**Background**

Aerial film crews carry a stabilised camera to locations by car and on foot. They need a folding six-rotor drone (hexacopter) that one person can unpack, fly and pack away. The camera turns through a full circle below the aircraft, so the landing gear must not get into the picture.

**Goals**

- Carry 3.3 kg of gimbal and camera. Ready to fly without them: 4.9 kg. Take-off mass: 8.2 kg at most.
- Run on 22.2 V, hover on about 1,000 W, and hover for at least 8 minutes with a fifth of the charge left.
- Have enough lift to come down in balance if one rotor stops.
- In flight, no landing gear below the gimbal's fixing points.
- Keep rotor vibration away from the camera.
- Let the pilot tell nose from tail in the air.
- Open and fold without tools, with the propellers left on.

**Constraints**

- Volume: 3,000 aircraft a year.
- Ready to fly, it stays inside a circle of 1.4 m. Folded and standing on its gear, it fits a case of 700 x 700 x 500 mm inside.
- The gimbal hangs from M3 screws at four points, 155 mm apart across the aircraft and 80 mm apart fore and aft. It reaches 200 mm below them and must clear the ground.
- The camera needs 11.1 V at up to 3 A, apart from the flight supply.
- A bad landing puts the whole take-off weight on one end of the landing gear, on one side. Nothing may break.
- Outdoor use in dry weather, -10 to 40 °C, with dust and grass at take-off.
- Factory cost: at most 700 dollars, without batteries and flight electronics.
- Processes and suppliers are open.

**Design reasoning**

**What 8.2 kg asks of six rotors**

The weight is 8.2 x 9.81 = 80 N. Rotors of 24.5 N give 147 N, or 1.8 times that. If one stops, its opposite must idle for balance, and the other four still give 98 N.

The 1.4 m circle sets the propeller. With 381 mm propellers about 447 mm from the centre, the span is 1.27 m and neighbouring tips pass about 60 mm apart. At 432 mm, the same gap would need a circle of 1.42 m.

The arms rise 8°. Each rotor also leans 3° sideways, in the sense of its own reaction torque. At full thrust that adds 24.5 x sin 3° x 0.447 = 0.57 N m of yaw per rotor, as much as the motor's rated 0.54 N m.

**Four choices that set the layout**

| Question | Chosen | Alternative, and why it loses |
|---|---|---|
| Folding | Arms hang down beside the gear | Folded up, they stand over 700 mm high; the case has 500 |
| Landing gear | Two T legs swing up 70° | Fixed legs stay some 236 mm below the gimbal's fixings |
| Arm beam | Carbon tube 25 x 1 | Aluminium is as stiff, but adds 25 g an arm |
| Main current | Two brass stars | A 30 mm track of 0.07 mm copper has 2 mm² for 135 A |

**Thrust closes the arm joint**

Thrust puts 24.5 x 0.325 = 8 N m on each hinge. The hinge lies low, 5 mm above the lower plate, so lift presses the arm root's end face against its bracket with about 250 N. The latch carries none of this. It only keeps the arm from dropping: about 1 N m at rest, or some 28 N on the root's tooth. A quarter turn by hand frees it, and a small nub clicks it home.

The tube sees 24.5 x 284 / 435 = 16 MPa and bends 0.5 mm. Its root rivets sit at the sides, near the neutral axis.

**Motor, propeller and pod**

The motor drives the propeller directly, with 0.54 N m rated and 0.95 N m peak. Two 624 bearings carry the shaft. The flux ring is pressed and bonded to the aluminium bell, because 30 K of cooling takes about 0.016 mm from the press fit.

At 8,880 rpm an 11 g blade pulls 0.011 x 0.09 x 930² = 856 N. Its pivot bears on a 4 mm shoulder seated in carrier and cover, so no thread is bent. Held at both ends, the shoulder sees 856 x 3.1 x 3.5 / 6.6 / 6.1 = 231 MPa, and the screw is class 12.9.

The speed controller lies in the pod against a heat sink. A fan on the bell draws air past both and through the windings.

**Legs that take a bad landing**

80 N on one skid end turns the leg with 80 x 0.118 = 9.4 N m. A servo on the pivot would stall at 2.3 N m. So the leg has an 18 mm lever, a link and a 12 mm crank that rests 5° past dead centre. The link then carries 525 N. A milled claw grips the crank pin's head with 0.05 mm on each side, to spare the servo, which floats on rubber. But the claw stands 3.35 mm beside the link; how much the servo takes of the 525 x 0.00335 = 1.8 N m that tips the pin is still to be worked out.

Lifting the leg takes about 0.35 N m at the pivot, or 0.35 x 12/18 = 0.23 N m at the servo with crank and lever square to the link. At the worst angle it is an estimated 0.27 N m, of 0.8 rated. A spring helps.

The skid sees 80 x 212 / 166 = 102 MPa; the tube is good for 600. The cheeks that hold the pivot are 7075-T6, because the corner of the servo's window is estimated at 200 MPa.

**A floating frame for camera and packs**

Gimbal and both packs hang on one frame, on twelve hollow silicone balls. The packs add 1.4 kg to the isolated mass. The balls are compressed, not pulled. The gimbal hangs 94 mm ahead of the centre, so each front set takes 3.3 x 9.81 x 199/210/2 = 15 N of its weight.

**135 A in the middle**

Six motors draw 45 A in hover and 135 A at the peak. A 10 Ah pack rated 15C gives 150 A. Its two leads end in bullets of 7 and 6 mm, which can't be crossed. There is no main fuse, as a blown one would drop the aircraft; the branches for gimbal, control and legs have their own.

The lower plate is itself a circuit board and gathers the motor signals. Arm leads run in a braid inside the tubes, with slack at the hinge. A separate 11.1 V pack feeds the camera.

**Materials and processes**

The cost limit speaks against carbon sheet, so the routed plates are G10. It also makes one root mould and one pod mould serve all six arms. The front pair is moulded in red.

| Pieces | Material | Process and what it asks |
|---|---|---|
| Lower plate, controllers, leg board | FR4 | Circuit board |
| Upper, motor, damper and load plates, trays | G10 | Routed, 2 mm |
| Arm, leg, skid and rail tubes | Carbon fibre | Bought in stock sizes, cut |
| Roots, pods, latches, fans, blades | PA6-GF30 | Moulded; draft, cored walls |
| Terminal insulators | PA6-GF30 V0 | Moulded |
| Brackets, retract bodies, leg sockets, T fittings, rail clamps | 6061-T6 | Extruded, milled; one section throughout |
| Heat sinks, hangers | A380 | Die-cast; 2 to 10° of draft |
| Cheeks | 7075-T6 | Stamped |
| Cranks, links, blade carriers and covers | 6061-T6 | Stamped, then reamed; the crank is broached and tapped |
| Terminals | Brass C260 | Stamped, gilt |
| Motor bases, bells, posts | 6061-T6 | Turned |
| Motor shafts | 23MnB4 | Headed, ground |
| Dampers, bumpers, caps, grommets | Silicone | Moulded |

**Building and mending**

Brackets, posts and terminals go onto the lower plate first. Both retracts, joined by their cross tube, are screwed under it, then the legs. The damped frame is built on the bench and lifted to its hangers. Finished arms follow, each on one M4 screw, two ring lugs and a signal plug. With the upper plate and the terminal cover off, a broken arm can be changed without soldering. Modules, upper plate, latches, mast and propellers close the build. Each rotor is then balanced with its blades on, by tape on the lighter one, and again whenever a blade is changed.

**Check against the brief**

| Target | Verdict |
|---|---|
| 4.9 kg ready to fly | Missed: estimated 5.4 kg and 0.3 kg of wire. Before release 0.8 kg, and whatever stronger pods add, must come out of flight pack, fittings and plates |
| 3.3 kg payload at 8.2 kg | Missed: about 2.5 kg, though the mounts are sized for 3.3; it lacks the same 0.8 kg |
| 1,000 W, 8 min hover | To be tested; 222 Wh x 0.8 / 1,000 W = 10.7 min. A lighter pack needs at least 1,000 x 8 / 60 / 0.8 = 167 Wh, and must still give 135 A |
| One rotor stopped | Lift met, 98 N against 80; with full payload one rotor may need 22 N of its 24.5. Yaw balance is missed: with a front rotor stopped, its opposite would have to pull down with 80 x 30 / 387 / 2 = 3 N. Gimbal mounts and packs must move until the mass is centred; then balance and yaw control are to be tested |
| 1.4 m circle | Met, 1.27 m |
| Case | Met, about 600 x 540 x 440 mm in 700 x 700 x 500, mast folded |
| Gimbal fixings and ground | Met; lowest screws 236 mm up, which leaves 36 mm under the gimbal's 200 |
| Gear out of view | Met; raised legs stay above 270 mm, the highest fixing screw is at 251 |
| Bad landing | To be tested: the skid holds on paper, but the cheeks are unproved, and 80 x sin 24.5° x 0.23 = 7.6 N m may twist the leg in its clamps; before release both, and the servo's share of the load, must be worked out, and the leg keyed if it slips |
| Vibration | To be tested; the frame's frequency on its balls must first be worked out against the rotors' speed |
| Nose and tail | Red arm fittings and lamps in front, green lamps elsewhere; range to be tested |
| No tools | Met: latches by hand, mast on a friction joint |
| Camera supply | Met, own 11.1 V pack; its 2.2 Ah give 3 A for 44 min |
| Weather | To be tested; the motors are open to dust and need shielded bearings and a mesh, with the cooling at 40 °C worked out |
| 700 dollars | Not costed; G10, stock tubes and shared moulds serve it, but a parts list priced for 3,000 a year must show it |

Two weak spots remain. The pods flex, and an arm mode estimated at 105 to 120 Hz lies between hover and full speed. There an unbalanced rotor could break a pod in flight and bring the aircraft down, so each rotor is balanced with its blades on. Balance alone doesn't make the pods safe, and that need is still missed: before release their walls and webs must be worked out anew and strengthened until a long run at that speed, with the worst unbalance allowed, leaves them whole. The model doesn't have these changes yet: its pods are still the weak ones, and the 0.8 kg is still in its flight pack, fittings and plates. With full payload the centre of mass sits about 30 mm forward, so the front rotors work harder until it is moved back.

design.py (build123d, millimetres) builds the pieces and their assembly, and ends with product, the parts list, where each made piece names the folder of its shop programs. Its other words: bodies: what moves as one, the first standing still; joins: how the copies of a body hold; joints: a tree, each at 0 in the pose drawn; stops: copies that meet at the end of a range; loops: pins that close a linkage; followers: pushed along until they touch; springs: their two ends; order: each copy with the way it comes from, and how far; show: about six seconds of the product at work; carries: the load of its use; yearly: how many are made in a year; spec: the ratings, loads, sizes and flows of such a product; drives: what moves each axis; tools: tool points with their payload; balances: it walks, flies, swims or balances; harnesses: wires and cables with their ends, holds and runs, cut to length. Part 1 of 3:

FILE: design.py
"""Folding hexacopter of the 900 mm class, with retracting legs. The nose points to +y."""

import math
from collections import defaultdict
from functools import cache

from build123d import *


# Tubes are stock sizes of roll-wrapped carbon fibre in epoxy, with 70 GPa and 600 MPa along their length
CARBON, CARBON_DENSITY = "carbon fibre", 1.55  # g/cm3
LAMINATE = "G10 laminate"
HARD_ALLOY = "aluminium 7075-T6"  # for the retract cheeks, which carry the legs' pivots in a landing
DRAFT, CAST_DRAFT, CAST_STOCK, CAST_FILLET = 1, 4, 0.5, 0.7
CLEAR = {2.2: 2.4, 2.5: 2.7, 3: 3.2, 4: 4.2}
LEAD_IN, SEAM, RUBBER_FIT = 0.4, 0.4, 0.965
PLATE_T = 2
SHOULDER_D, SHOULDER_HEAD = 4, (7, 3)  # shoulder screws with an M3 thread
LONG_PIN, SHORT_PIN, BLADE_PIN = (10, 6), (6, 4), (8, 4)  # their lengths of shoulder and thread
WAVE_GAP = 0.7  # a wave washer presses with 15 N in it
TUBE_D, TUBE_WALL = 25, 1
PACK_VOLTS, HOVER_AMPS, PEAK_AMPS = 22.2, 7.5, 22.5  # amps of one motor
PEAK_THRUST, PAYLOAD_KG = 24.5, 3.3

# Centre. Places are (along the arm from the centre, across it).
ARMS = range(0, 360, 60)
NOSE_ARMS = (60, 120)
CENTRE_R, CENTRE_FLAT, LOBE_HALF = 136, 111, 19
DECK_Z, DECK_T, PLATE_GAP, ROOF_T = 360, 2, 38, 2
DECK_TOP = DECK_Z + DECK_T
ROOF_Z = DECK_TOP + PLATE_GAP
ROOF_TOP = ROOF_Z + ROOF_T
WINDOW_IN, WINDOW_OUT, SPOKE_W = 52, 92, 18
POST_R, POST_D, POST_WAIST, POST_THREAD = 46, 5.5, 4.5, 8

# Arm hinge and latch
HINGE_R, HINGE_UP, HINGE_LUG, KNUCKLE_R = 134, 5, 5, 4.5
HINGE_Z = DECK_TOP + HINGE_UP
DECK_R = HINGE_R - KNUCKLE_R
STOP_R = 133
BRACKET_W, BRACKET_GAP, BRACKET_BRIDGE = 35, 24, 6
BRACKET_BACK, BRACKET_TOE, BRACKET_FOOT = 120, 110, 6
BRACKET_Y = (BRACKET_W + BRACKET_GAP) / 4
BRACKET_TOP_SCREWS = [(126.5, s * BRACKET_Y) for s in (1, -1)]
BRACKET_FOOT_SCREWS = [(x, s * BRACKET_Y) for x in (113.5, 125) for s in (1, -1)]
LATCH_R, LATCH_HEAD, LATCH_SKIRT, LATCH_TAIL, LATCH_H, LATCH_SEAT = 129.5, 10.5, 8.3, 21, 13, LONG_PIN[0] - ROOF_T - WAVE_GAP
LATCH_TURN, PEG_R, PEG_D, PEG_RUN, PEG_SLOT = 90, 9.4, 1.8, 3, 3
NUB_ANGLE, NUB_D, NUB_H, NUB_RAMP = 65, 1.9, 0.3, 40  # the latch's click, which 8 N at its tail frees
DIHEDRAL, FOLD = 8, 81

# Arm. x runs along it from the hinge.
TUBE_UP, TUBE_FROM, MOTOR_AT, LEAN = 16.5, 6, 325, 3
ROOT_R, ROOT_END, ROOT_RIVET, ROOT_WALL, ROOT_RIB = 15, 41, 26, 2.4, 31
TOOTH_FROM, TOOTH_TO, TOOTH_W, TOOTH_TOP, BUTTRESS_TO, BUTTRESS_TOP = 4.7, 8.5, 9, 38, 16, 33.4
TOOTH_R, TOOTH_WAY = 7.5, TOOTH_W / 2 + 1  # its face lies in the curve of the latch's skirt
SOCKET_D, WIRE_BORE = TUBE_D + 0.06, 21
RIVET_D, RIVET_HOLE, RIVET_SEAT = 3.2, 3.3, 6.8  # blind rivet ISO 15977, its hole and the seat of its head

# Pod. The origin is where the tube's axis meets the motor's.
POD_R, POD_WALL, POD_LOW, POD_TOP, POD_BOSS = 31, 2.2, -7.5, 3, 6.4
POD_MOUTH, POD_SEAT, POD_FLAT, POD_AF, POD_RIVET = -53, -31, -28.3, 29, -42
POD_SCREW_ANGLES = (45, 135, 225, 315)
TUBE_L = MOTOR_AT + POD_SEAT - TUBE_FROM
SINK_Z, SINK_T, FIN_T, FIN_L, FIN_PITCH = -14, 2, 1.9, 3, 7.5
PILOT_D, PILOT_R, PILOT_H, PLATE_PILOTS, SINK_PILOTS = 2.4, 27.9, 1.8, (70, 290), (0, 112.5, 247.5)
ESC_D, ESC_T = 53, 1.6
ESC_Z = POD_LOW - ESC_T
ESC_BOSS, ESC_BOSS_R, ESC_BOSS_ANGLES, ESC_RIB = 5, 23.5, (*PLATE_PILOTS, 150), 1.4  # two flank the MOSFETs
FET_AT, FET_FIELD, PAD_T = (12, 0), (8, 36), 2.5  # the MOSFETs sink 0.6 into the pad
GROMMET_T, GROMMET_BORE, WAY_Z = 5, 7, (POD_LOW + POD_TOP) / 2
ESC_INLET, ESC_OUTLET = [(-16, 5), (-16, 0.2)], [(22, y) for y in (-4.6, 0, 4.6)]
WIRE_HOLE = {14: 2.1, 16: 1.8}  # by AWG size
LAMP_AT, LENS_D = (-22.5, 0), 5

# Motor. z = 0 is its foot.
MOTOR_Z = POD_TOP + PLATE_T
MOTOR_PCD = 25  # the usual foot of a 41 mm motor: four M3
BASE_D, BASE_FLANGE, BASE_HUB_D, BASE_HUB = 44, 2.5, 31, 4
STATOR_D, STATOR_H, STATOR_Z, STATOR_BORE, SLOTS, POLES = 41, 14, 7, 16, 24, 22
STATOR_TOP = STATOR_Z + STATOR_H
COIL_IN, COIL_OUT, COIL_END, AIR_GAP = 12, 19, 2, 0.3
SHAFT_D, SHAFT_HEAD, SHAFT_END, SHAFT_PRESS = 4, (6, 2.5), -2.2, 0.03
BEARING_D, BEARING_W, BEARING_RING = 13, 5, 6.9  # bearing 624
BEARING_SEAT = BEARING_D - 0.015
JOURNAL_D = SHAFT_D - 0.01  # a push fit in the bearings, so that the wave spring can move their inner rings
PROP_PILOT_D = SHAFT_HEAD[0] - 0.01  # the shaft's ground head, a push fit in the blade carrier's reamed H7 bore
SPACER_D, SPACER_BORE = 6, 4.1
PRELOAD_GAP = 0.8  # a wave spring in it takes up the rotor's end float
CLIP_GROOVE, CLIP_T = 3.2, 0.6  # DIN 6799
BELL_D, RING_BORE, RING_Z, RING_H, RING_PRESS = 46, 44, 4, 20, 0.06
RING_GRIP, BOND_LINE = 1.3, 0.05  # the bell's spigot grips the flux ring at its shoulder
BELL_SPIGOT, BELL_TOP, BOSS_D, BOSS_TOP = 2.5, 26.5, 20, 34.5
VENT_D, BASE_VENT_R, BELL_VENT_R = 7, 16.5, 15.5
BASE_VENTS, BELL_VENTS = range(0, 360, 90), range(0, 360, 45)
FAN_D, FAN_H, FAN_VANES = 43, 6.5, 12

# Propeller
PROP_D, PROP_PITCH, BLADE_PIVOT = 381, 132, 21
BLADE_EYE, BLADE_T, BLADE_LAND, WASHER_T = 6.5, 4, 0.7, 0.5
CARRIER_T, CARRIER_SCREW, COVER_T, BLADE_SWING, BLADE_PIN_HEAD = 5, 6.5, 2, 135, (6, 2)
COVER_Z = CARRIER_T + WAVE_GAP + BLADE_T + WASHER_T
BLADE_PIN_SEAT = COVER_Z + COVER_T - BLADE_PIN[0]  # the shoulder is sunk in the carrier down to here
# Radius, chord, thickness, and the share of the pitch angle that the section has reached
BLADE_ROWS = [(30, 12, 3.6, 0), (37, 15, 3.7, 0.15), (47, 23, 3.5, 0.6), (60, 31, 3.2, 0.95), (77, 33, 2.9, 1), (100, 31, 2.6, 1),
              (130, 26, 2.2, 1), (160, 20, 1.8, 1), (178, 16, 1.5, 1), (186, 13, 1.3, 1), (PROP_D / 2, 9, 1.1, 1)]
PROP_ANGLES = dict(zip(ARMS, (79, 152, 65, 13, 3, 18)))

# Power terminals. z = 0 is the top of the lower plate.
STAR_T, STAR_HUB, STAR_SCREW, STAR_LOBE, STAR_TURN = 3, 16, 22, 9, 15
STAR_Z, STAR_GAP, LUG_T = 4.5, 3.5, 0.8
STAR_TOP = STAR_Z + 2 * STAR_T + STAR_GAP
PILLARS, PILLAR_D, PILLAR_H, LEAD_X = [(0, 8.5), (0, -8.5)], 6, 19, 7
LEAD_HOLE, LEAD_WAY, COLLAR_BORE, FEED_CUP, FEED_ANGLE = 4.5, 10, 7, (1.6, 3), 90 + STAR_TURN
HOOD_R, HOOD_H, HOOD_WALL = 30, 21, 1.5

# Retract. Places are (outward, up) from the leg's pivot.
PIVOT_X, PIVOT_Z = 92.5, 315.4
SPLAY, LEG_SWING, CRANK_SWING = 24.5, [-0.5, 70], 150  # the leg dips inward as the crank passes dead centre
CRANK, LINK, LEVER, PAST_CENTRE = 12, 37.5, 18, 5
LINK_DIP = math.degrees(math.asin(CRANK / LINK * math.sin(math.radians(PAST_CENTRE))))
SERVO_AT = (LINK * math.cos(math.radians(LINK_DIP)) - CRANK * math.cos(math.radians(PAST_CENTRE)), LEVER)
SERVO_SIZE, SERVO_SHAFT, SERVO_NOSE, SERVO_FLANGE = (40, 20, 37), 10, 7.5, 2.5  # standard servo
SERVO_MIDDLE = (SERVO_AT[0] - SERVO_SHAFT, SERVO_AT[1])
SERVO_HOLES = [(x, y) for x in (-24, 24) for y in (-5, 5)]
LUG_HOLE, BUSH_D, BUSH_LIP, EYELET_D, EYELET_RIM = 4.4, 7, 0.9, 3.2, 0.3  # a standard servo's lugs, rubber grommets and eyelets
EYELET_L = EYELET_RIM + 2 * BUSH_LIP + SERVO_FLANGE
SPLINE_D, SPLINE_ROOT, SPLINE_TEETH = 5.9, 5.4, 25  # 25T servo spline
CRANK_T, LINK_T, LINK_SPACER = 4, 3, 2.6
FORK_GAP, FORK_FLOOR, FORK_FACE = 3.4, 8.5, 5
LEVER_SEAT = LONG_PIN[0] - 0.2  # the pin tightens on its shoulder, with its head clear of the fork
LEVER_RELIEF = 3.7  # the left lever passes behind the nut and screw of the leg board
HOUSING_W, SOCKET_W, SLEEVE_D, RUNNING = 30, 29.4, 6, 0.05
CHEEK_Y, CRANK_FACE = HOUSING_W / 2 + PLATE_T, FORK_GAP / 2 + LINK_SPACER
SERVO_Y = CHEEK_Y + EYELET_RIM + BUSH_LIP
CRANK_Z = SERVO_Y - CRANK_FACE - CRANK_T
LOCK_X, LOCK_WALL, LOCK_LOW, LOCK_HIGH, CLAW_FROM, CLAW_FACES = 45.5, 6, 9.3, 21.3, 27.5, (2, 9.5)
LOCK_SCREWS = [(LOCK_X, LOCK_LOW + LOCK_WALL / 2), (LOCK_X, LOCK_HIGH - LOCK_WALL / 2)]
CHEEK_SCREWS = [(-32, 15), (-24.5, 33), (-5, 40)]
HOUSING_IN, HOUSING_SCREWS_X, HOUSING_SCREW_Y = -38, (-33, 0.5), 11
CROSS_UP, CROSS_DEPTH = 27, 10  # packs up to 62 high pass under the cross tube
ANCHOR_AT, ANCHOR_D, ANCHOR_NECK, ANCHOR_GROOVE = (9, 4), 6, 4, 1.1

# Leg. Places are (outward, up the leg) from its pivot.
LEG_X, LEG_L, SOCKET_TOP, SOCKET_SEAT, SOCKET_MOUTH = -18, 323, -2, -4, -30
PINCH_AT, EAR_OUT, EAR_W, SLIT = 17.5, 21, 10, 1.2
SKID_D, SKID_L = 16, 452
TEE_D, TEE_BORE, TEE_LOW, TEE_SEAT, TEE_TOP, TEE_EAR, TEE_SAW = 29, 22, -9.5, 12, 40, 8, 40
TEE_KEEL, TEE_BEVEL = 5, 30  # width and angle: the fitting's end hugs the skid, 4 above the bumpers' soles
LEG_TUBE_L = LEG_L + SOCKET_SEAT - TEE_SEAT
COLLAR_AT, COLLAR_W, COLLAR_WALL = 160, 6, 1.8
BUMPER_D, BUMPER_L, BUMPER_END = 28, 38, 4
SPRING_WIRE, SPRING_D, SPRING_FREE, SPRING_FITTED = 1, 6.2, 58.5, 70
HOOK_R, HOOK_EYE, HOOK_TURN = 2.55, 1.6, 190
SPRING_EYE = (COLLAR_AT * math.sin(math.radians(SPLAY)), -COLLAR_AT * math.cos(math.radians(SPLAY)))
SPRING_L = math.dist(ANCHOR_AT, SPRING_EYE)
SPRING_SHANK = SPRING_L - SPRING_FITTED + HOOK_R

# Rails and the damped camera bracket
RAIL_D, TOP_RAIL_X, TOP_RAIL_L, LOW_RAIL_X, LOW_RAIL_Z, LOW_RAIL_L = 12, 77.5, 190, 67, 263, 292
RAIL_BORE, RAIL_CORE = RAIL_D + 0.1, RAIL_D - 0.6  # reamed to slide; as extruded or cast
CLAMP_W, CLAMP_L, CLAMP_UP, CLAMP_DOWN, CLAMP_SCREW = 24, 12, 9, 8, 9
TOP_RAIL_Z, TRAY_Z = DECK_Z - CLAMP_UP, LOW_RAIL_Z + CLAMP_UP
TOP_CLAMP_Y, HANGER_Y, LOAD_CLAMP_Y, TRAY_CLAMPS_Y, NOSE_CLAMP_Y, MOUNTS_Y = 55, 80, 107, (-130, -35), 124, (54, 134)
EYE_T, EYE_R, EYE_PINCH, EYE_EAR, EYE_SLIT, CAST_WEB = 6, 8.5, 12.5, 5, 2.4, 1.8
DAMPER_X, DAMPER_Z, DAMPER_D, DAMPER_NECK = 93.5, 262.5, 12.5, 6.5
DAMPERS = [(-6.6, 17), (6.6, 17), (0, 41)]
HANGER_FOOT, TENON, TENON_H = (DAMPER_X - TOP_RAIL_X, DAMPER_Z - TOP_RAIL_Z), (7.8, 2.8), 1.8
SOLE, SOLE_T, SOLE_RIB, SOLE_SCREWS = (16, 20), 2.5, (5.6, 7.5), [(0, -7), (0, 7)]  # the foot reaches toward the dampers
MOUNT_SPLAY, MOUNT_W, MOUNT_L = 23, 19, 33
MOUNT_HOLES = [(x, y) for x in (-5, 5) for y in (-15, -27)]  # M3, the lower pairs 155 mm apart
CAP_D, CAP_L, CAP_END = 15, 8, 3

# Packs, straps and modules: size and place
PACK, PACK_Y, PACK_STRAPS_Y = (70, 146, 52), -67, (-105, -46)
AUX_PACK, AUX_Y = (106, 34, 24), 140
STRAP_W, STRAP_T = 18, 1
BULLET_D, BULLET_L, BULLET_NOSE, BULLET_RECESS = 12, 16, 12, 2
BULLET_PINS = {"red": 7, "black": 6}  # AS150 and XT150 bullet connectors
TAPE_T = 1
CONTROLLER, CONTROLLER_AT = (54, 39, 14.9), (0, 0, ROOF_TOP)
IMU, IMU_AT = (30.5, 41.3, 26.3), (0, -84, DECK_TOP)
PMU, PMU_AT = (39.5, 27.6, 9.8), (0, 94, DECK_TOP)
STATUS, STATUS_AT = (30, 30, 7.9), (-22, -95, ROOF_TOP)
RECEIVER, RECEIVER_AT = (22, 32, 9), (-DAMPER_X, 53, DAMPER_Z)
DECK_SLOTS = [(s * 62, t * 36) for s in (-1, 1) for t in (1, -1)]  # ways for leads
TIE_AT, TIE_PITCH, TIE_SLOT = (-29, -78), 7.5, (5, 2)  # three slots for the ties of the main leads
ARM_TIE_R, ARM_TIE_TURN = 68, -22  # two more for the tie of each arm's leads
ARM_SOCKET, DECK_FEED = (POST_R, 15), [(-3.6, 41), (3.6, 41)]
DECK_OUTLETS = {"gimbal": (0, 57), "power": (0, 68), "legs": (-46, 22), "motors": (47, 31)}
LEG_BOARD, LEG_BOARD_T, BOARD_SPACER, CASE_H, CASE_WALL = (56, 24), 1.6, 2.5, 8.5, 1.2
LEG_BOARD_SCREWS = SERVO_HOLES[1:3]
CASE_PORT, CASE_BUTTON, CASE_LAMP = ((-8, -6), (22, 9.6)), (10, -6.5), (17, -6.5)

# Mast
MAST_AT, MAST_FOLDS_TO, MAST_D, MAST_L = (72, -75), -30, 5, 55
FOOT_W, FOOT_L, FOOT_T, FOOT_FLOOR, FOOT_CHEEK, FOOT_HOLES = 27, 14, 2.5, 4, 2.5, 10
STEM_W, STEM_L, STEM_DEPTH, STEM_PLAY, HEAD_WAY = 8, 22, 10, 0.4, 5.7
MAST_CAP_D, MAST_CAP_H, MAST_CAP_DEPTH = 36, 14, 10
GPS_D, GPS_H = 62, 14.3

BASE = (Align.CENTER, Align.CENTER, Align.MIN)
CUT = Mode.SUBTRACT


# ---------------------------------------------------------------- features

def tan(angle):
    return math.tan(math.radians(angle))


def swung(point, angle):
    """A point of the plane, turned about the origin."""
    c, s = math.cos(math.radians(angle)), math.sin(math.radians(angle))
    return (point[0] * c - point[1] * s, point[0] * s + point[1] * c, *point[2:])


def ring(radius, angles):
    return [swung((radius, 0), a) for a in angles]


def at_each_arm(points):
    return [swung(p, a) for a in ARMS for p in points]


def both_sides(*corners):
    """The corners of a right half, and their mirror images."""
    return [*corners, *((-c[0], *c[1:]) for c in reversed(corners))]


def outline(*corners):
    """A sketch through corners (x, y) or (x, y, radius)."""
    clockwise = sum(a[0] * b[1] - b[0] * a[1] for a, b in zip(corners, corners[1:] + corners[:1])) < 0
    with BuildSketch() as sketch:
        Polygon(*(c[:2] for c in (reversed(corners) if clockwise else corners)), align=None)
        for x, y, radius in (c for c in corners if len(c) == 3):
            fillet(sketch.vertices().sort_by_distance((x, y, 0))[0], radius)
    return sketch.sketch


def oblong(x0, x1, y0, y1, radius=0):
    (x0, x1), (y0, y1) = sorted((x0, x1)), sorted((y0, y1))
    return outline(*((x, y, radius) if radius else (x, y) for x, y in ((x0, y0), (x1, y0), (x1, y1), (x0, y1))))


def centred(size, radius=0, at=(0, 0)):
    return oblong(at[0] - size[0] / 2, at[0] + size[0] / 2, at[1] - size[1] / 2, at[1] + size[1] / 2, radius)


def pad(sketch, start, end, mode=Mode.ADD, plane=Plane.XY, draft=0):
    """Extrudes a sketch between two heights over a plane; with draft it narrows toward the end."""
    extrude(plane.offset(start) * sketch, abs(end - start), dir=plane.z_dir * math.copysign(1, end - start), taper=draft, mode=mode)


def turned(*corners, mode=Mode.ADD, plane=Plane.XY):
    """Revolves a section of (radius, height) about the plane's normal."""
    revolve(plane.location * (Plane.XZ * outline(*corners)), Axis(plane.origin, plane.z_dir), mode=mode)


def pins(d, spots, start, end, plane=Plane.XY, draft=0, mode=Mode.ADD):
    """Round bosses, d across at the start."""
    with BuildPart(mode=Mode.PRIVATE) as pin:
        turned((0, start), (d / 2, start), (d / 2 - abs(end - start) * tan(draft), end), (0, end))
    add([plane * Pos(x, y) * pin.solid() for x, y in spots], mode=mode)


def holes(d, spots, start, end, plane=Plane.XY, draft=0):
    pins(d, spots, start, end, plane, draft, CUT)


def lead_in(d, spot, mouth, inward, plane=Plane.XY):
    """The chamfer at the mouth of a bore."""
    holes(d + 2 * LEAD_IN, [spot], mouth, mouth + inward * 2 * LEAD_IN, plane, draft=45)


def rail_bore(spot, length):
    """A sliding seat for a rail, with a lead-in at both ends."""
    holes(RAIL_BORE, [spot], -length / 2, length / 2)
    for s in (1, -1):
        lead_in(RAIL_BORE, spot, s * length / 2, -s)


def plate(sketch, thickness, drilled):
    """A flat piece from z = 0, with holes as {diameter: places}."""
    with BuildPart() as piece:
        extrude(sketch, thickness)
        for d, spots in drilled.items():
            holes(d, spots, 0, thickness)
    return piece.part


@cache
def tube(d, length, wall=TUBE_WALL):
    with BuildPart() as piece:
        with BuildSketch():
            Circle(d / 2)
            Circle(d / 2 - wall, mode=CUT)
        extrude(amount=length)
    return piece.part


ORIGIN = [(0, 0)]
POD_SCREWS = ring(POD_R, POD_SCREW_ANGLES)
MOTOR_SCREWS = ring(MOTOR_PCD / 2, POD_SCREW_ANGLES)
ESC_SCREWS = ring(ESC_BOSS_R, ESC_BOSS_ANGLES)
NUB_AT = swung((PEG_R, 0), NUB_ANGLE)
BLADE_PIVOTS = ring(BLADE_PIVOT, (0, 180))
CARRIER_SCREWS = ring(CARRIER_SCREW, (0, 180))
STAR_SCREWS = at_each_arm(ring(STAR_SCREW, [STAR_TURN]))
MAST_SCREWS = [(MAST_AT[0] + x, MAST_AT[1] + y) for x, y in ring(FOOT_HOLES, (MAST_FOLDS_TO + 90, MAST_FOLDS_TO - 90))]
HOUSING_SCREWS = [(s * (PIVOT_X + x), t * HOUSING_SCREW_Y) for s in (1, -1) for x in HOUSING_SCREWS_X for t in (1, -1)]
LEVER_PIN = swung((0, LEVER), -SPLAY)
CRANK_PIN = tuple(a + b for a, b in zip(SERVO_AT, swung((CRANK, 0), -PAST_CENTRE)))


def clamp_holes(rail_x, ys):
    return [(s * rail_x + t * CLAMP_SCREW, y) for y in ys for s in (1, -1) for t in (1, -1)]


# ---------------------------------------------------------------- centre

def star_outline(tip, blend):
    """The six-lobed outline that both centre plates share."""
    neck = (CENTRE_FLAT - LOBE_HALF / 2) / math.cos(math.radians(30))
    return outline(*at_each_arm([(neck - 2, -LOBE_HALF - 2 * tan(60), blend), (tip, -LOBE_HALF, 2), (tip, LOBE_HALF, 2), (neck - 2, LOBE_HALF + 2 * tan(60), blend)]))


DECK_HOLES = {CLEAR[2.5]: at_each_arm([*BRACKET_FOOT_SCREWS, (POST_R, 0)]) + clamp_holes(TOP_RAIL_X, (TOP_CLAMP_Y, -TOP_CLAMP_Y)),
              CLEAR[3]: HOUSING_SCREWS + PILLARS, WIRE_HOLE[16]: DECK_FEED}


@cache
def make_lower_plate():
    with BuildSketch() as shape:
        add(star_outline(DECK_R, 12))
        SlotCenterToCenter(2 * LEAD_X, LEAD_WAY, mode=CUT)
        with Locations(DECK_SLOTS):
            SlotOverall(18, 11, mode=CUT)
        with Locations(TIE_AT), GridLocations(TIE_PITCH, 0, 3, 1):
            SlotOverall(*TIE_SLOT, rotation=90, mode=CUT)
        with PolarLocations(ARM_TIE_R, len(ARMS)), Locations(Rot(0, 0, ARM_TIE_TURN)), GridLocations(0, TIE_PITCH, 1, 2):
            SlotOverall(*TIE_SLOT, mode=CUT)
    return plate(shape.sketch, DECK_T, DECK_HOLES)


@cache
def make_upper_plate():
    half = lambda x: x * tan(30) - SPOKE_W / 2 / math.cos(math.radians(30))
    window = [(WINDOW_IN, -half(WINDOW_IN), 8), (WINDOW_OUT, -half(WINDOW_OUT), 10), (WINDOW_OUT, half(WINDOW_OUT), 10), (WINDOW_IN, half(WINDOW_IN), 8)]
    spare = math.degrees((PEG_SLOT - PEG_D - PEG_RUN) / 2 / PEG_R)
    with BuildSketch() as shape:
        add(star_outline(CENTRE_R, 25))
        for arm in ARMS:
            add(outline(*window), rotation=arm + 30, mode=CUT)
            add(oblong(STOP_R + 0.2, CENTRE_R + 4, -TOOTH_WAY, TOOTH_WAY, 1.2), rotation=arm, mode=CUT)
            # The latch's peg runs in this slot, whose ends are its stops
            with BuildLine(mode=Mode.PRIVATE) as track:
                CenterArc(swung((LATCH_R, 0), arm), PEG_R, arm + 180 + spare, LATCH_TURN - 2 * spare)
            SlotArc(track.edge(), PEG_SLOT, mode=CUT)
    return plate(shape.sketch, ROOF_T, {CLEAR[2.5]: at_each_arm([*BRACKET_TOP_SCREWS, (POST_R, 0)]) + MAST_SCREWS, SHOULDER_D + 0.1: ring(LATCH_R, ARMS),
                                        NUB_D + 0.1: at_each_arm([(LATCH_R + NUB_AT[0], NUB_AT[1])])})


POST_SECTION = [(POST_D / 2 - 0.3, 0), (POST_D / 2, 0.3), (POST_D / 2, 11), (POST_WAIST / 2, 13),
                (POST_WAIST / 2, PLATE_GAP - 13), (POST_D / 2, PLATE_GAP - 11), (POST_D / 2, PLATE_GAP - 0.3), (POST_D / 2 - 0.3, PLATE_GAP)]


@cache
def make_post():
    with BuildPart() as piece:
        turned((0, 0), *POST_SECTION, (0, PLATE_GAP))
        holes(2.5, ORIGIN, 0, POST_THREAD)
        holes(2.5, ORIGIN, PLATE_GAP, PLATE_GAP - POST_THREAD)
    return piece.part


def bracket_section():
    """Seen from the side, about the hinge: x outward, y up. A window leaves a post and a slanting strut."""
    toe, back, stop, top = BRACKET_TOE - HINGE_R, BRACKET_BACK - HINGE_R, STOP_R - HINGE_R, PLATE_GAP - HINGE_UP
    foot = BRACKET_FOOT - HINGE_UP
    with BuildSketch() as shape:
        add(outline((toe, -HINGE_UP, 0.5), (HINGE_LUG, -HINGE_UP, 4.9), (HINGE_LUG, HINGE_LUG, 4.9), (stop, HINGE_LUG, 0.5),
                    (stop, top, 0.5), (back + 2, top, 1), (back, foot, 3), (toe, foot, 1)))
        add(outline((stop - 3, HINGE_LUG, 1), (stop - 3, top - 12, 1), (back + 3.5, top - 12, 1)), mode=CUT)
    return shape.sketch


@cache
def make_hinge_bracket():
    top = PLATE_GAP - HINGE_UP
    with BuildPart() as piece:
        extrude(bracket_section(), BRACKET_W / 2, both=True)
        # The gate for the root's knuckle and the arm's wires
        pad(oblong(-20, top - BRACKET_BRIDGE, -BRACKET_GAP / 2, BRACKET_GAP / 2, 6.5), -30, 10, CUT, Plane.YZ)
        holes(CLEAR[4], ORIGIN, 0, BRACKET_W / 2)
        holes(4, ORIGIN, 0, -BRACKET_W / 2)
        holes(2.5, [(y, x - HINGE_R) for x, y in BRACKET_FOOT_SCREWS], -HINGE_UP, 8 - HINGE_UP, Plane.ZX)
        holes(2.5, [(y, x - HINGE_R) for x, y in BRACKET_TOP_SCREWS], top, top - 8, Plane.ZX)
        holes(3, [(0, LATCH_R - HINGE_R)], top, top - BRACKET_BRIDGE, Plane.ZX)
    return piece.part


LATCH_LIFT, LATCH_ROOM = 2.2, 5  # the tail clears the screw heads; the tooth has room under the head


@cache
def make_latch():
    """Locked as drawn: the skirt bears on the root's tooth at +x. A quarter turn brings its ramped gap there."""
    with BuildPart() as piece:
        turned((0, 0), (LATCH_HEAD, 0), (LATCH_HEAD, LATCH_LIFT), (LATCH_HEAD - 0.2, LATCH_ROOM + 2, 1.5), (0, LATCH_ROOM + 2))
        pad(outline((8.5, -7.6, 6), (8.5, 7.6, 6), (-LATCH_TAIL - 3, 3.2, 3), (-LATCH_TAIL - 3, -3.2, 3)), LATCH_LIFT, LATCH_H, draft=DRAFT)
        fillet(piece.edges().group_by(Axis.Z)[-1], 0.7)
        pad(outline((-3, -3.4, 1), (-3, 3.4, 1), (-LATCH_TAIL - 1, 1.5, 1.2), (-LATCH_TAIL - 1, -1.5, 1.2)), LATCH_H, LATCH_SEAT, CUT, draft=DRAFT)
        pad(outline((-12, -2.1, 1), (-12, 2.1, 1), (-LATCH_TAIL, 1.2, 1), (-LATCH_TAIL, -1.2, 1)), LATCH_SEAT, LATCH_LIFT + 2, CUT, draft=DRAFT)
        pad(oblong(-LATCH_TAIL - 2, 1 - LATCH_TAIL, -2.2, 2.2, 1.2), LATCH_LIFT, NUB_H, draft=DRAFT)  # a toe bears the thumb's push
        holes(9.6, ORIGIN, LATCH_H, LATCH_SEAT, draft=DRAFT)
        holes(4.2, ORIGIN, LATCH_SEAT, 0, draft=0.5)
        turned((3.5, 0), (LATCH_SKIRT, 0), (LATCH_SKIRT - LATCH_ROOM * tan(DIHEDRAL + DRAFT), LATCH_ROOM, 0.5), (3.6, LATCH_ROOM, 0.5), mode=CUT)
        pad(outline((-TOOTH_WAY, -4), (-TOOTH_WAY, -12), (TOOTH_WAY, -12), (TOOTH_WAY, -7.5), (6.7, -4)), 0, LATCH_ROOM, CUT, draft=3)
        with BuildSketch(), Locations((-PEG_R, 0)):
            SlotCenterToCenter(PEG_RUN, PEG_D, rotation=90)
        extrude(amount=0.2 - ROOF_T)
        # The nub sits in a hole of the upper plate; to leave it, the latch has to rise against its wave washer
        pins(NUB_D, [NUB_AT], 0, -NUB_H, draft=90 - NUB_RAMP)
    return piece.part


def terminal_outline():
    with BuildSketch() as shape:
        Circle(STAR_HUB)
        for angle in ARMS[:3]:
            SlotCenterToCenter(2 * STAR_SCREW, STAR_LOBE, rotation=angle + STAR_TURN)
        fillet([v for v in shape.vertices() if abs(math.hypot(v.X, v.Y) - STAR_HUB) < 0.01 and abs(v.Y) > 0.01], 1.5)
    return shape.sketch


@cache
def make_terminal():
    """The plus pole as drawn; turned over, it is the minus pole. The main lead is soldered through the hole at +x, the feed into a cup in the edge."""
    with BuildPart() as piece:
        extrude(terminal_outline(), STAR_T)
        for d, spots in ((3, STAR_SCREWS), (PILLAR_D + 0.2, PILLARS), (LEAD_HOLE, [(LEAD_X, 0)]), (LEAD_WAY, [(-LEAD_X, 0)])):
            holes(d, spots, 0, STAR_T)
        holes(FEED_CUP[0], [(0, STAR_T / 2)], STAR_HUB - FEED_CUP[1], STAR_HUB, Plane.YZ.rotated((0, 0, FEED_ANGLE)))
    return piece.part


@cache
def make_terminal_base():
    with BuildPart() as piece:
        pins(2 * HOOD_R, ORIGIN, 0, HOOD_WALL, draft=DRAFT)
        turned((STAR_HUB - 1.6, 1), (STAR_HUB, 1), (STAR_HUB - 0.1, STAR_Z), (STAR_HUB - 1.5, STAR_Z))
        pins(PILLAR_D, PILLARS, 1, PILLAR_H, draft=0.5)
        for mouth in (0, PILLAR_H):
            holes(2.35, PILLARS, mouth, PILLAR_H / 2, draft=0.5)
        pad(centred((2 * LEAD_X + LEAD_WAY, LEAD_WAY), 4.9), 0, HOOD_WALL, CUT)
    return piece.part


@cache
def make_terminal_spacer():
    """z = 0 lies under the minus pole. The rim stands on the plus pole, over its joint, and the collar sleeves the minus lead through it."""
    collar = STAR_GAP + STAR_T + 1
    with BuildPart() as piece:
        turned((0, 0), (STAR_HUB + 0.5, 0), (STAR_HUB + 0.4, STAR_GAP), (STAR_HUB - 1.4, STAR_GAP), (STAR_HUB - 1.5, HOOD_WALL), (0, HOOD_WALL))
        pins(LEAD_WAY - 0.2, [(-LEAD_X, 0)], HOOD_WALL, collar, draft=0.5)
        holes(COLLAR_BORE, [(-LEAD_X, 0)], collar, 0, draft=-0.5)
        holes(PILLAR_D + 0.2, PILLARS, 0, HOOD_WALL)
    return piece.part


@cache
def cover_gate():
    """The opening for an arm's wires."""
    with BuildPart(mode=Mode.PRIVATE) as gate:
        pad(oblong(22, 34, -12.5, 12.5), HOOD_WALL, HOOD_H - HOOD_WALL - 1, draft=2)
    return gate.part


@cache
def make_terminal_cover():
    under = HOOD_H - HOOD_WALL
    with BuildPart() as piece:
        turned((HOOD_R - HOOD_WALL, HOOD_WALL), (HOOD_R, HOOD_WALL), (HOOD_R - 0.5, HOOD_H, 2), (0, HOOD_H), (0, under), (HOOD_R - 0.5 - HOOD_WALL, under, 0.6))
        with PolarLocations(0, len(ARMS)):
            add(cover_gate(), mode=CUT)
        pins(PILLAR_D + 3.4, PILLARS, under, STAR_TOP, draft=DRAFT)
        holes(PILLAR_D + 0.2, PILLARS, STAR_TOP, under, draft=DRAFT)
        holes(CLEAR[3], PILLARS, under, HOOD_H)
    return piece.part


# ---------------------------------------------------------------- arm

def root_stop(z):
    """Where the root's end face, which bears on the bracket, lies at a height."""
    return (STOP_R - HINGE_R) / math.cos(math.radians(DIHEDRAL)) + z * tan(DIHEDRAL)


def tooth_outline():
    half = TOOTH_W / 2
    corner = TOOTH_TO - TOOTH_R + math.sqrt(TOOTH_R ** 2 - half ** 2)
    with BuildSketch() as shape:
        with BuildLine():
            ThreePointArc((corner, -half), (TOOTH_TO, 0), (corner, half))
            Polyline((corner, half), (TOOTH_FROM, half), (TOOTH_FROM, -half), (corner, -half))
        make_face()
        fillet(shape.vertices(), 0.5)
    return shape.sketch


ROOT_KNUCKLE = BRACKET_GAP / 2 - 0.2


@cache
def make_arm_root():
    """The origin is on the hinge, which runs along y."""
    heel = swung((-KNUCKLE_R, -9), FOLD - DIHEDRAL)
    back = swung((-KNUCKLE_R, 0), FOLD - DIHEDRAL)
    low, side = -8, ROOT_R - (TUBE_UP + 8) * tan(DRAFT)
    with BuildPart() as piece:
        with BuildSketch(Plane.YZ.offset(-8)):
            with BuildLine():
                ThreePointArc((ROOT_R, TUBE_UP), (0, TUBE_UP + ROOT_R), (-ROOT_R, TUBE_UP))
                Polyline((-ROOT_R, TUBE_UP), (-side, low), (side, low), (ROOT_R, TUBE_UP))
            make_face()
        extrude(amount=ROOT_END + 8)
        # From the side: the knuckle, the heel that meets the lower plate, the wedge and the stop face
        with BuildSketch(Plane.XZ):
            add(outline(back, (*heel, 1), (ROOT_END, 1), (ROOT_END, 35), (root_stop(35), 35), (root_stop(0), 0)))
            Circle(KNUCKLE_R)
        extrude(amount=20, both=True, mode=Mode.INTERSECT)
        for s in (1, -1):
            pad(oblong(-10, 7, s * (ROOT_KNUCKLE - 0.15), s * 20), low, 7, CUT, draft=0.6)
        # Pockets core the wedge out from below, and leave a long rib and a cross rib
        with BuildPart(mode=CUT):
            for s in (1, -1):
                for start, end in ((7 + ROOT_WALL, ROOT_RIB - 0.8), (ROOT_RIB + 0.8, ROOT_END - ROOT_WALL)):
                    pad(oblong(start, end, s * 1, s * (side - 2), 1), low, 6, draft=DRAFT)
                pad(oblong(KNUCKLE_R - 0.4, 13, s * 1, s * (ROOT_KNUCKLE - ROOT_WALL), 1), low, 6, draft=DRAFT)
            pins(2 * ROOT_R, [(0, TUBE_UP)], 0, ROOT_END, Plane.YZ, mode=CUT)
        pad(tooth_outline(), TUBE_UP + ROOT_R - 1.5, TOOTH_TOP, draft=DRAFT)
        pad(oblong(TOOTH_FROM + 0.6, BUTTRESS_TO, -TOOTH_W / 2 - 0.4, TOOTH_W / 2 + 0.4, 1.5), TUBE_UP + ROOT_R - 1.5, BUTTRESS_TOP, draft=DRAFT)
        holes(SOCKET_D, [(0, TUBE_UP)], TUBE_FROM, ROOT_END, Plane.YZ, draft=-0.5)
        lead_in(SOCKET_D + 0.6, (0, TUBE_UP), ROOT_END, -1, Plane.YZ)
        holes(WIRE_BORE, [(0, TUBE_UP)], TUBE_FROM, -2, Plane.YZ, draft=DRAFT)
        holes(CLEAR[4], ORIGIN, -ROOT_R, ROOT_R, Plane.XZ)
        for s in (1, -1):
            holes(RIVET_HOLE, [(ROOT_RIVET, TUBE_UP)], s * 10, s * ROOT_R, Plane.XZ)
            holes(RIVET_SEAT, [(ROOT_RIVET, TUBE_UP)], s * POD_AF / 2, s * (ROOT_R + 1), Plane.XZ)
    return piece.part


@cache
def make_arm_tube(hand):
    """Along x from the root. The outer rivet holes are turned by the rotor's sideways lean."""
    with BuildPart() as piece:
        pins(TUBE_D, ORIGIN, 0, TUBE_L, Plane.YZ)
        holes(TUBE_D - 2 * TUBE_WALL, ORIGIN, 0, TUBE_L, Plane.YZ)
        holes(RIVET_HOLE, [(ROOT_RIVET - TUBE_FROM, 0)], -TUBE_D, TUBE_D, Plane.XZ)
        holes(RIVET_HOLE, [(MOTOR_AT + POD_RIVET - TUBE_FROM, 0)], -TUBE_D, TUBE_D, Plane.XY.rotated((hand * LEAN, 0, 0)))
    return piece.part


@cache
def make_grommet():
    """It plugs the tube's outer end and grips the arm's leads; y is up."""
    r = (TUBE_D / 2 - TUBE_WALL) / RUBBER_FIT
    with BuildPart() as piece:
        turned((0, 0), (r, 0), (r, GROMMET_T - 1), (r - 1, GROMMET_T), (0, GROMMET_T))
        holes(GROMMET_BORE, [(0, WAY_Z)], 0, GROMMET_T)
    return piece.part


@cache
def pod_way():
    """The wires' way from the tube into the pod."""
    with BuildPart(mode=Mode.PRIVATE) as way:
        pad(oblong(-9, 9, POD_LOW + 1.2, POD_TOP - 1.2, 2), POD_SEAT - 0.5, -25, plane=Plane.YZ, draft=DRAFT)
    return way.part


@cache
def make_pod():
    flat, facet = POD_AF / 2, POD_AF / 2 * tan(22.5)
    with BuildPart() as piece:
        turned((0, POD_LOW), (POD_R - 0.15, POD_LOW), (POD_R, 0), (POD_R - 0.06, POD_TOP), (0, POD_TOP))
        web = outline((POD_MOUTH + 3, -flat + 0.5), (-24, -19), (-24, 19), (POD_MOUTH + 3, flat - 0.5))
        extrude(web, 1.2, both=True)
        inside = POD_R - POD_WALL
        turned((0, POD_LOW), (inside + 0.15, POD_LOW), (inside, 0), (inside + 0.06, POD_TOP), (0, POD_TOP), mode=CUT)
        socket = outline(*both_sides((facet, -flat, 2), (flat - 0.1, -facet, 2), (flat, 0), (flat - 0.1, facet, 2), (facet, flat, 2)))
        with BuildPart():
            pad(socket, POD_MOUTH, POD_FLAT, plane=Plane.YZ)
            pad(outline((POD_MOUTH, -15), (POD_FLAT - 0.5, -15), (POD_FLAT - 0.2, 0), (POD_FLAT - 0.5, 15), (POD_MOUTH, 15)), -15, 15, Mode.INTERSECT, Plane.XZ)
        for end in (POD_LOW, POD_TOP):
            pins(POD_BOSS, POD_SCREWS, 0, end, draft=DRAFT)
            holes(CLEAR[2.5], POD_SCREWS, 0, end, draft=-0.5)
        # The speed controller is screwed up against three bosses, and two pegs locate the motor plate
        for angle in ESC_BOSS_ANGLES:
            pad(Rot(0, 0, angle) * oblong(ESC_BOSS_R, inside + 1, -ESC_RIB / 2, ESC_RIB / 2), 0, POD_LOW, draft=0.5)
        pins(ESC_BOSS, ESC_SCREWS, 0, POD_LOW, draft=DRAFT)
        holes(1.85, ESC_SCREWS, POD_LOW, 0, draft=0.5)
        pins(PILOT_D, ring(PILOT_R, PLATE_PILOTS), 0, POD_TOP + PILOT_H, draft=0.5)
        chamfer(piece.edges().filter_by_position(Axis.Z, POD_TOP + PILOT_H - 0.01, POD_TOP + PILOT_H + 0.01), LEAD_IN)
        holes(SOCKET_D, ORIGIN, POD_SEAT, POD_MOUTH, Plane.YZ, draft=-0.5)
        lead_in(SOCKET_D + 0.4, (0, 0), POD_MOUTH, 1, Plane.YZ)
        add(pod_way(), mode=CUT)
        holes(RIVET_HOLE, [(POD_RIVET, 0)], -flat, flat)
    return piece.part


def pod_face():
    """The outline that motor plate and heat sink share: a disc with four ears, cut off at the socket."""
    with BuildSketch() as shape:
        Circle(POD_R)
        with Locations(POD_SCREWS):
            Circle(POD_BOSS / 2)
        fillet([v for v in shape.vertices() if abs(math.hypot(v.X, v.Y) - POD_R) < 0.01 and abs(v.Y) > 1], 1.2)
        add(oblong(-40, POD_FLAT, -15, 15), mode=CUT)
    return shape.sketch


@cache
def make_motor_plate():
    return plate(pod_face(), PLATE_T, {CLEAR[2.5]: POD_SCREWS, CLEAR[3]: MOTOR_SCREWS, 10: ORIGIN + ring(BASE_VENT_R, BASE_VENTS),
                                       PILOT_D + 0.1: ring(PILOT_R, PLATE_PILOTS)})

@cache
def sink_casting():
    """Three fins run up into pilots that centre it in the pod."""
    floor, rim = SINK_Z + SINK_T, POD_R - 0.3
    lean = (POD_LOW - floor) * tan(CAST_DRAFT)
    flank = lambda at, s: [(at + s * CAST_FILLET, floor - 1), (at + s * CAST_FILLET, floor), (at, floor, CAST_FILLET), (at - s * lean, POD_LOW)]
    fins = [a * FIN_PITCH for a in range(-20, 21) if abs((a * FIN_PITCH) % 90 - 45) > FIN_PITCH]
    with BuildPart() as piece:
        pad(pod_face(), SINK_Z, floor, draft=CAST_DRAFT)
        with BuildPart(mode=Mode.PRIVATE) as fin:
            pad(outline(*both_sides(*flank(FIN_T / 2, 1))), 0, POD_R, plane=Plane.YZ)
            pad(outline(*flank(rim - FIN_L, -1), (rim - lean, POD_LOW), (rim, floor), (rim, floor - 1)), -FIN_T, FIN_T, Mode.INTERSECT, Plane.XZ)
        add([Rot(0, 0, angle) * fin.solid() for angle in fins])
        pins(POD_BOSS - 0.4, POD_SCREWS, floor, POD_LOW, draft=3)
        pins(PILOT_D, ring(PILOT_R, SINK_PILOTS), floor, POD_LOW + PILOT_H, draft=CAST_DRAFT)
    return piece.part


@cache
def make_heat_sink():
    with BuildPart() as piece:
        add(sink_casting())
        holes(2.5, POD_SCREWS, SINK_Z, POD_LOW)
        holes(LENS_D, [LAMP_AT], SINK_Z, SINK_Z + SINK_T)
    return piece.part


@cache
def make_speed_controller():
    with BuildSketch() as shape:
        Circle(ESC_D / 2)
    return plate(shape.sketch, ESC_T, {CLEAR[2.2]: ESC_SCREWS, WIRE_HOLE[14]: ESC_INLET, WIRE_HOLE[16]: ESC_OUTLET})


@cache
def make_thermal_pad():
    return plate(centred(FET_FIELD, 2), PAD_T, {})


@cache
def make_lens():
    with BuildPart() as piece:
        turned((0, -SINK_T - 0.4), (LENS_D / 2 - 0.05, -SINK_T - 0.4, 0.4), (LENS_D / 2 - 0.05, 0), (3.6, 0), (3.6, 1.3), (0, 1.3))
    return piece.part


# ---------------------------------------------------------------- motor

STATOR_SEAT = STATOR_BORE - 0.04
BASE_OUTSIDE = [(STATOR_SEAT / 2 - 0.3, STATOR_TOP), (STATOR_SEAT / 2, STATOR_TOP - 0.3), (STATOR_SEAT / 2, STATOR_Z), (9.5, STATOR_Z), (9.5, BASE_HUB),
                (BASE_HUB_D / 2, BASE_HUB), (BASE_HUB_D / 2 + 1.5, BASE_FLANGE), (BASE_D / 2 - 0.4, BASE_FLANGE), (BASE_D / 2, BASE_FLANGE - 0.4), (BASE_D / 2, 0)]
BASE_BORE = 11


@cache
def make_motor_base():
    with BuildPart() as piece:
        turned((BASE_BORE / 2, STATOR_TOP), *BASE_OUTSIDE, (BASE_BORE / 2, 0))
        for mouth, inward in ((0, 1), (STATOR_TOP, -1)):
            holes(BEARING_SEAT, ORIGIN, mouth, mouth + inward * BEARING_W)
            lead_in(BEARING_D - 0.2, (0, 0), mouth, inward)
        holes(3, MOTOR_SCREWS, 0, BASE_HUB)
        holes(VENT_D, ring(BASE_VENT_R, BASE_VENTS), 0, BASE_HUB)
    return piece.part


RING_TOP = RING_Z + RING_H
BELL_SPACER = RING_TOP - STATOR_TOP - PRELOAD_GAP
BELL_SEAT, BELL_LAND = (RING_BORE + RING_PRESS) / 2, RING_BORE / 2 - BOND_LINE
BELL_CROWN = [(BOSS_D / 2 - 0.3, BOSS_TOP), (BOSS_D / 2, BOSS_TOP - 0.3), (BOSS_D / 2, BELL_TOP), (BELL_D / 2 - 1.5, BELL_TOP), (BELL_D / 2, BELL_TOP - 1.5)]
BELL_RIM = [(BELL_LAND - 0.2, RING_TOP - BELL_SPIGOT), (BELL_LAND, RING_TOP - BELL_SPIGOT + 0.2), (BELL_LAND, RING_TOP - RING_GRIP - 0.2),
            (BELL_SEAT, RING_TOP - RING_GRIP), (BELL_SEAT, RING_TOP), (BELL_D / 2, RING_TOP)]
BELL_ROOM = [(BELL_SEAT - 1.3, RING_TOP - BELL_SPIGOT), (BELL_SEAT - 1.8, RING_TOP)]


@cache
def make_bell():
    with BuildPart() as piece:
        turned((SHAFT_D / 2, BOSS_TOP), *BELL_CROWN, *reversed(BELL_RIM), *BELL_ROOM, (SHAFT_D / 2, RING_TOP))
        lead_in(SHAFT_D, (0, 0), BOSS_TOP, -1)
        holes(3, CARRIER_SCREWS, BOSS_TOP - 7, BOSS_TOP)
        holes(VENT_D, ring(BELL_VENT_R, BELL_VENTS), RING_TOP, BELL_TOP)
    return piece.part


@cache
def make_flux_ring():
    return tube(BELL_D, RING_H, (BELL_D - RING_BORE) / 2)


@cache
def make_bell_spacer():
    return tube(SPACER_D, BELL_SPACER, (SPACER_D - SPACER_BORE) / 2)


@cache
def make_motor_shaft():
    """Its head centres the blade carrier; the clip in its groove takes the thrust."""
    r, seat, head, top = JOURNAL_D / 2, (SHAFT_D + SHAFT_PRESS) / 2, PROP_PILOT_D / 2, BOSS_TOP + SHAFT_HEAD[1]
    with BuildPart() as piece:
        turned((0, SHAFT_END), (r - 0.3, SHAFT_END), (r, SHAFT_END + 0.5), (r, -CLIP_T - 0.05), (CLIP_GROOVE / 2, -CLIP_T - 0.05), (CLIP_GROOVE / 2, 0), (r, 0),
               (r, RING_TOP), (seat, RING_TOP), (seat, BOSS_TOP), (head, BOSS_TOP), (head, top - 0.4), (head - 0.4, top), (0, top))
    return piece.part


@cache
def make_fan():
    """z = 0 lies on the bell. The carrier presses on the hub, between two keys."""
    disc, hub, bore = FAN_H - 1.2, BOSS_TOP - BELL_TOP, BOSS_D / 2 + 0.1
    with BuildPart() as piece:
        turned((bore, 0), (bore + 1.5, 0), (bore + 1.5, disc), (FAN_D / 2, disc), (FAN_D / 2, FAN_H, 0.6), (bore + 1.5, FAN_H),
               (bore + 1.5, hub + 1.2), (bore + 0.1, hub + 1.2))
        pad(centred((30, 14.4)), hub, hub + 2, CUT)
        with BuildPart(mode=Mode.PRIVATE) as vane:
            pad(oblong(bore + 1, FAN_D / 2 - 0.3, -0.5, 0.5), disc, 0, draft=DRAFT)
        with PolarLocations(0, FAN_VANES):
            add(vane.part)
    return piece.part


@cache
def make_stator_core():
    with BuildPart() as piece:
        with BuildSketch():
            Circle(STATOR_D / 2)
            Circle(STATOR_BORE / 2, mode=CUT)
            half = lambda r: r * tan(180 / SLOTS) - 0.8
            slot = [(COIL_IN - 0.3, half(COIL_IN - 0.3)), (COIL_OUT + 0.4, half(COIL_OUT + 0.4)), (COIL_OUT + 0.8, 0.6), (STATOR_D, 0.6)]
            with PolarLocations(0, SLOTS, 180 / SLOTS):
                Polygon(*((x, -y) for x, y in slot), *reversed(slot), align=None, mode=CUT)
        extrude(amount=STATOR_H)
        lead_in(STATOR_BORE, (0, 0), 0, 1)
    return piece.part


@cache
def make_winding():
    """A coil round each tooth, and the ring of their joints."""
    half = lambda r: r * tan(180 / SLOTS) - 0.15
    with BuildPart() as coil:
        pad(outline((COIL_IN, -half(COIL_IN)), (COIL_OUT, -half(COIL_OUT)), (COIL_OUT, half(COIL_OUT)), (COIL_IN, half(COIL_IN))), -COIL_END, STATOR_H + COIL_END)
        pad(oblong(COIL_IN, COIL_OUT, -0.85, 0.85), 0, STATOR_H, CUT)
    with BuildPart() as piece:
        with PolarLocations(0, SLOTS):
            add(coil.part)
        turned((COIL_IN - 1, -COIL_END + 0.2), (COIL_IN + 0.5, -COIL_END + 0.2), (COIL_IN + 0.5, -0.4), (COIL_IN - 1, -0.4))
    return piece.part


@cache
def make_magnets():
    with BuildPart() as piece:
        with BuildSketch():
            Circle(RING_BORE / 2 - 0.03)
            Circle(STATOR_D / 2 + AIR_GAP, mode=CUT)
        extrude(amount=STATOR_H)
        with BuildSketch(Plane.XY.offset(1)):
            with PolarLocations(RING_BORE / 2, POLES):
                Rectangle(5, 1)
        extrude(amount=STATOR_H, mode=CUT)
    return piece.part


# ---------------------------------------------------------------- propeller

def blade_section(radius, chord, thickness, share):
    """The upper and the lower line of an aerofoil, from the leading edge back."""
    pitch = share * math.atan(PROP_PITCH / (2 * math.pi * radius))
    lines = [], []
    for along, full in ((0, 0), (0.1, 0.62), (0.33, 1), (0.66, 0.68), (1, 0)):
        run = (0.5 - 0.1 * share - along) * chord
        middle = run * math.sin(pitch) + 0.03 * share * chord * full
        for line, side in zip(lines, (1, -1)):
            line.append((radius - BLADE_PIVOT, run * math.cos(pitch), middle + side * (BLADE_LAND + (thickness - BLADE_LAND) * full) / 2))
    return lines


BLADE_SHANK = 13


@cache
def make_blade(hand):
    """Along x from its pivot. Hand 1 turns anticlockwise, seen from above."""
    sections = []
    for row in BLADE_ROWS:
        upper, lower = blade_section(*row)
        spacing = [0, 0.14, 0.36, 0.67, 1]
        sections.append(Face(Wire([Edge.make_spline(upper, parameters=spacing), Edge.make_line(upper[-1], lower[-1]),
                                   Edge.make_spline(lower, parameters=spacing), Edge.make_line(lower[0], upper[0])])))
    with BuildPart() as piece:
        loft(sections)
        shank = outline((-BLADE_EYE, -BLADE_EYE, BLADE_EYE - 0.1), (BLADE_SHANK, -BLADE_EYE, 3), (BLADE_SHANK, BLADE_EYE, 3), (-BLADE_EYE, BLADE_EYE, BLADE_EYE - 0.1))
        extrude(shank, BLADE_T / 2, both=True)
        holes(CLEAR[SHOULDER_D], ORIGIN, -BLADE_T / 2, BLADE_T / 2)
        if hand < 0:
            mirror(about=Plane.XZ, mode=Mode.REPLACE)
    return piece.part


def yoke_outline(width, waist):
    with BuildSketch() as shape:
        SlotCenterToCenter(2 * BLADE_PIVOT, width)
        Circle(waist / 2)
        fillet([v for v in shape.vertices() if abs(v.X) < waist / 2], 2)
    return shape.sketch


@cache
def make_blade_carrier():
    """The blades' pins bear with their shoulders in its seats and in the cover, so that no thread is bent."""
    with BuildPart() as piece:
        extrude(yoke_outline(14, 18), CARRIER_T)
        for d, spots in ((3, BLADE_PIVOTS), (CLEAR[3], CARRIER_SCREWS), (SHAFT_HEAD[0], ORIGIN)):
            holes(d, spots, 0, CARRIER_T)
        holes(SHOULDER_D, BLADE_PIVOTS, BLADE_PIN_SEAT, CARRIER_T)
    return piece.part


COVER_SLOT = (7, 13.5, 5.5)  # from, to and width


@cache
def make_blade_cover():
    start, end, width = COVER_SLOT
    with BuildSketch() as shape:
        add(yoke_outline(12, 18))
        with PolarLocations((start + end) / 2, 2):
            SlotCenterToCenter(end - start, width, mode=CUT)
    return plate(shape.sketch, COVER_T, {SHOULDER_D: BLADE_PIVOTS})


# ---------------------------------------------------------------- retract and leg

HOUSING_TOP = DECK_Z - PIVOT_Z
HOUSING_RAIL = (TOP_RAIL_X - PIVOT_X, TOP_RAIL_Z - PIVOT_Z)
CROSS_L = 2 * (PIVOT_X + HOUSING_IN + CROSS_DEPTH) - 0.4


def housing_section():
    """The groove on top leaves room for the tie of an arm's leads."""
    tie = ARM_TIE_R - PIVOT_X
    with BuildSketch() as shape:
        add(outline((HOUSING_IN, HOUSING_TOP, 1), (HOUSING_IN, 11.5, 2), (-28.5, 11.5, 2), (-26, 20, 4), (-26, 27, 3), (-8, 27, 4), (-5, 35, 2), (4, 35, 2), (4, HOUSING_TOP, 1),
                    (tie + 5, HOUSING_TOP, 0.5), (tie + 4, HOUSING_TOP - 2, 1), (tie - 4, HOUSING_TOP - 2, 1), (tie - 5, HOUSING_TOP, 0.5)))
        with Locations(HOUSING_RAIL):
            Circle(RAIL_CORE / 2, mode=CUT)
    return shape.sketch


@cache
def make_retract_body():
    """Four screws hold it to the lower plate; the upper rail fits its bore, and spreads a landing's pitching moment to the rail clamps."""
    with BuildPart() as piece:
        extrude(housing_section(), HOUSING_W / 2, both=True)
        for s in (1, -1):
            holes(2.5, CHEEK_SCREWS, s * HOUSING_W / 2, s * (HOUSING_W / 2 - 7))
        holes(3, [(s * HOUSING_SCREW_Y, x) for x in HOUSING_SCREWS_X for s in (1, -1)], HOUSING_TOP, HOUSING_TOP - 8, Plane.ZX)
        rail_bore(HOUSING_RAIL, HOUSING_W)
        holes(RAIL_BORE, [(CROSS_UP, 0)], HOUSING_IN, HOUSING_IN + CROSS_DEPTH, Plane.YZ)
        lead_in(RAIL_BORE, (CROSS_UP, 0), HOUSING_IN, 1, Plane.YZ)
    return piece.part


@cache
def make_retract_cheek():
    """One shape serves before and behind both housings; the servo floats in its window on rubber, so that the claw alone places the crank pin."""
    (x, y), end = SERVO_MIDDLE, LOCK_X + 4
    with BuildSketch() as shape:
        add(outline((HOUSING_IN, HOUSING_TOP - 0.3, 2), (HOUSING_IN, 11, 4), (-3, -9, 7), (14, -1, 4), (17, 4, 3), (end, 4, 3), (end, 20, 6), (x + 26, 32, 3),
                    (14, 32, 4), (5, HOUSING_TOP - 0.3, 3)))
        add(centred((SERVO_SIZE[0] + 0.8, SERVO_SIZE[1] + 0.4), 1.2, SERVO_MIDDLE), mode=CUT)
    return plate(shape.sketch, PLATE_T, {CLEAR[2.5]: [*CHEEK_SCREWS, *LOCK_SCREWS, ANCHOR_AT, *((x + u, y + v) for u, v in SERVO_HOLES)],
                                         CLEAR[4]: ORIGIN, RAIL_D + 0.5: [HOUSING_RAIL]})


def claw_slot():
    """The way of the crank pin's head. Its floor is the stop past centre, and its two flanks take the link's pull and push."""
    start = math.degrees(RUNNING / CRANK) - PAST_CENTRE
    with BuildSketch() as shape:
        with BuildLine(mode=Mode.PRIVATE) as track:
            CenterArc(SERVO_AT, CRANK, start, 60)
        SlotArc(track.edge(), SHOULDER_HEAD[0] + 2 * RUNNING)
    return shape.sketch


def lock_section():
    """The end wall of the housing, and a claw with a rounded mouth."""
    with BuildSketch() as shape:
        add(oblong(CLAW_FROM, LOCK_X + LOCK_WALL / 2, LOCK_LOW, LOCK_HIGH, LOCK_WALL / 2))
        add(claw_slot(), mode=CUT)
        fillet(shape.vertices().group_by(Axis.Y)[-1].sort_by(Axis.X)[1:3], 1)
    return shape.sketch


@cache
def make_down_lock(side):
    """The claw stands beside the link, on the side of the nose."""
    with BuildPart() as piece:
        extrude(lock_section(), HOUSING_W / 2, both=True)
        for face, end in zip(CLAW_FACES, (-HOUSING_W, HOUSING_W)):
            pad(oblong(0, LOCK_X - LOCK_WALL / 2, 0, LOCK_HIGH + 1), -side * face, -side * end, CUT)
        for s in (1, -1):
            holes(2.5, LOCK_SCREWS, s * HOUSING_W / 2, s * (HOUSING_W / 2 - 7))
    return piece.part


def socket_section():
    """The tube's block, the pivot's barrel and the lever."""
    inner, outer = LEG_X - EAR_OUT, LEG_X + SOCKET_W / 2
    lever = [swung(p, -SPLAY) for p in ((5, -4.5, 4.5), (3.7, LEVER + 3.5, 3.5), (-3.7, LEVER + 3.5, 3.5))]
    return outline((inner, SOCKET_MOUTH, 1), (outer, SOCKET_MOUTH, 0.5), (outer, -7, 2), *lever, (-6.5, SOCKET_TOP, 1), (inner, SOCKET_TOP, 1))
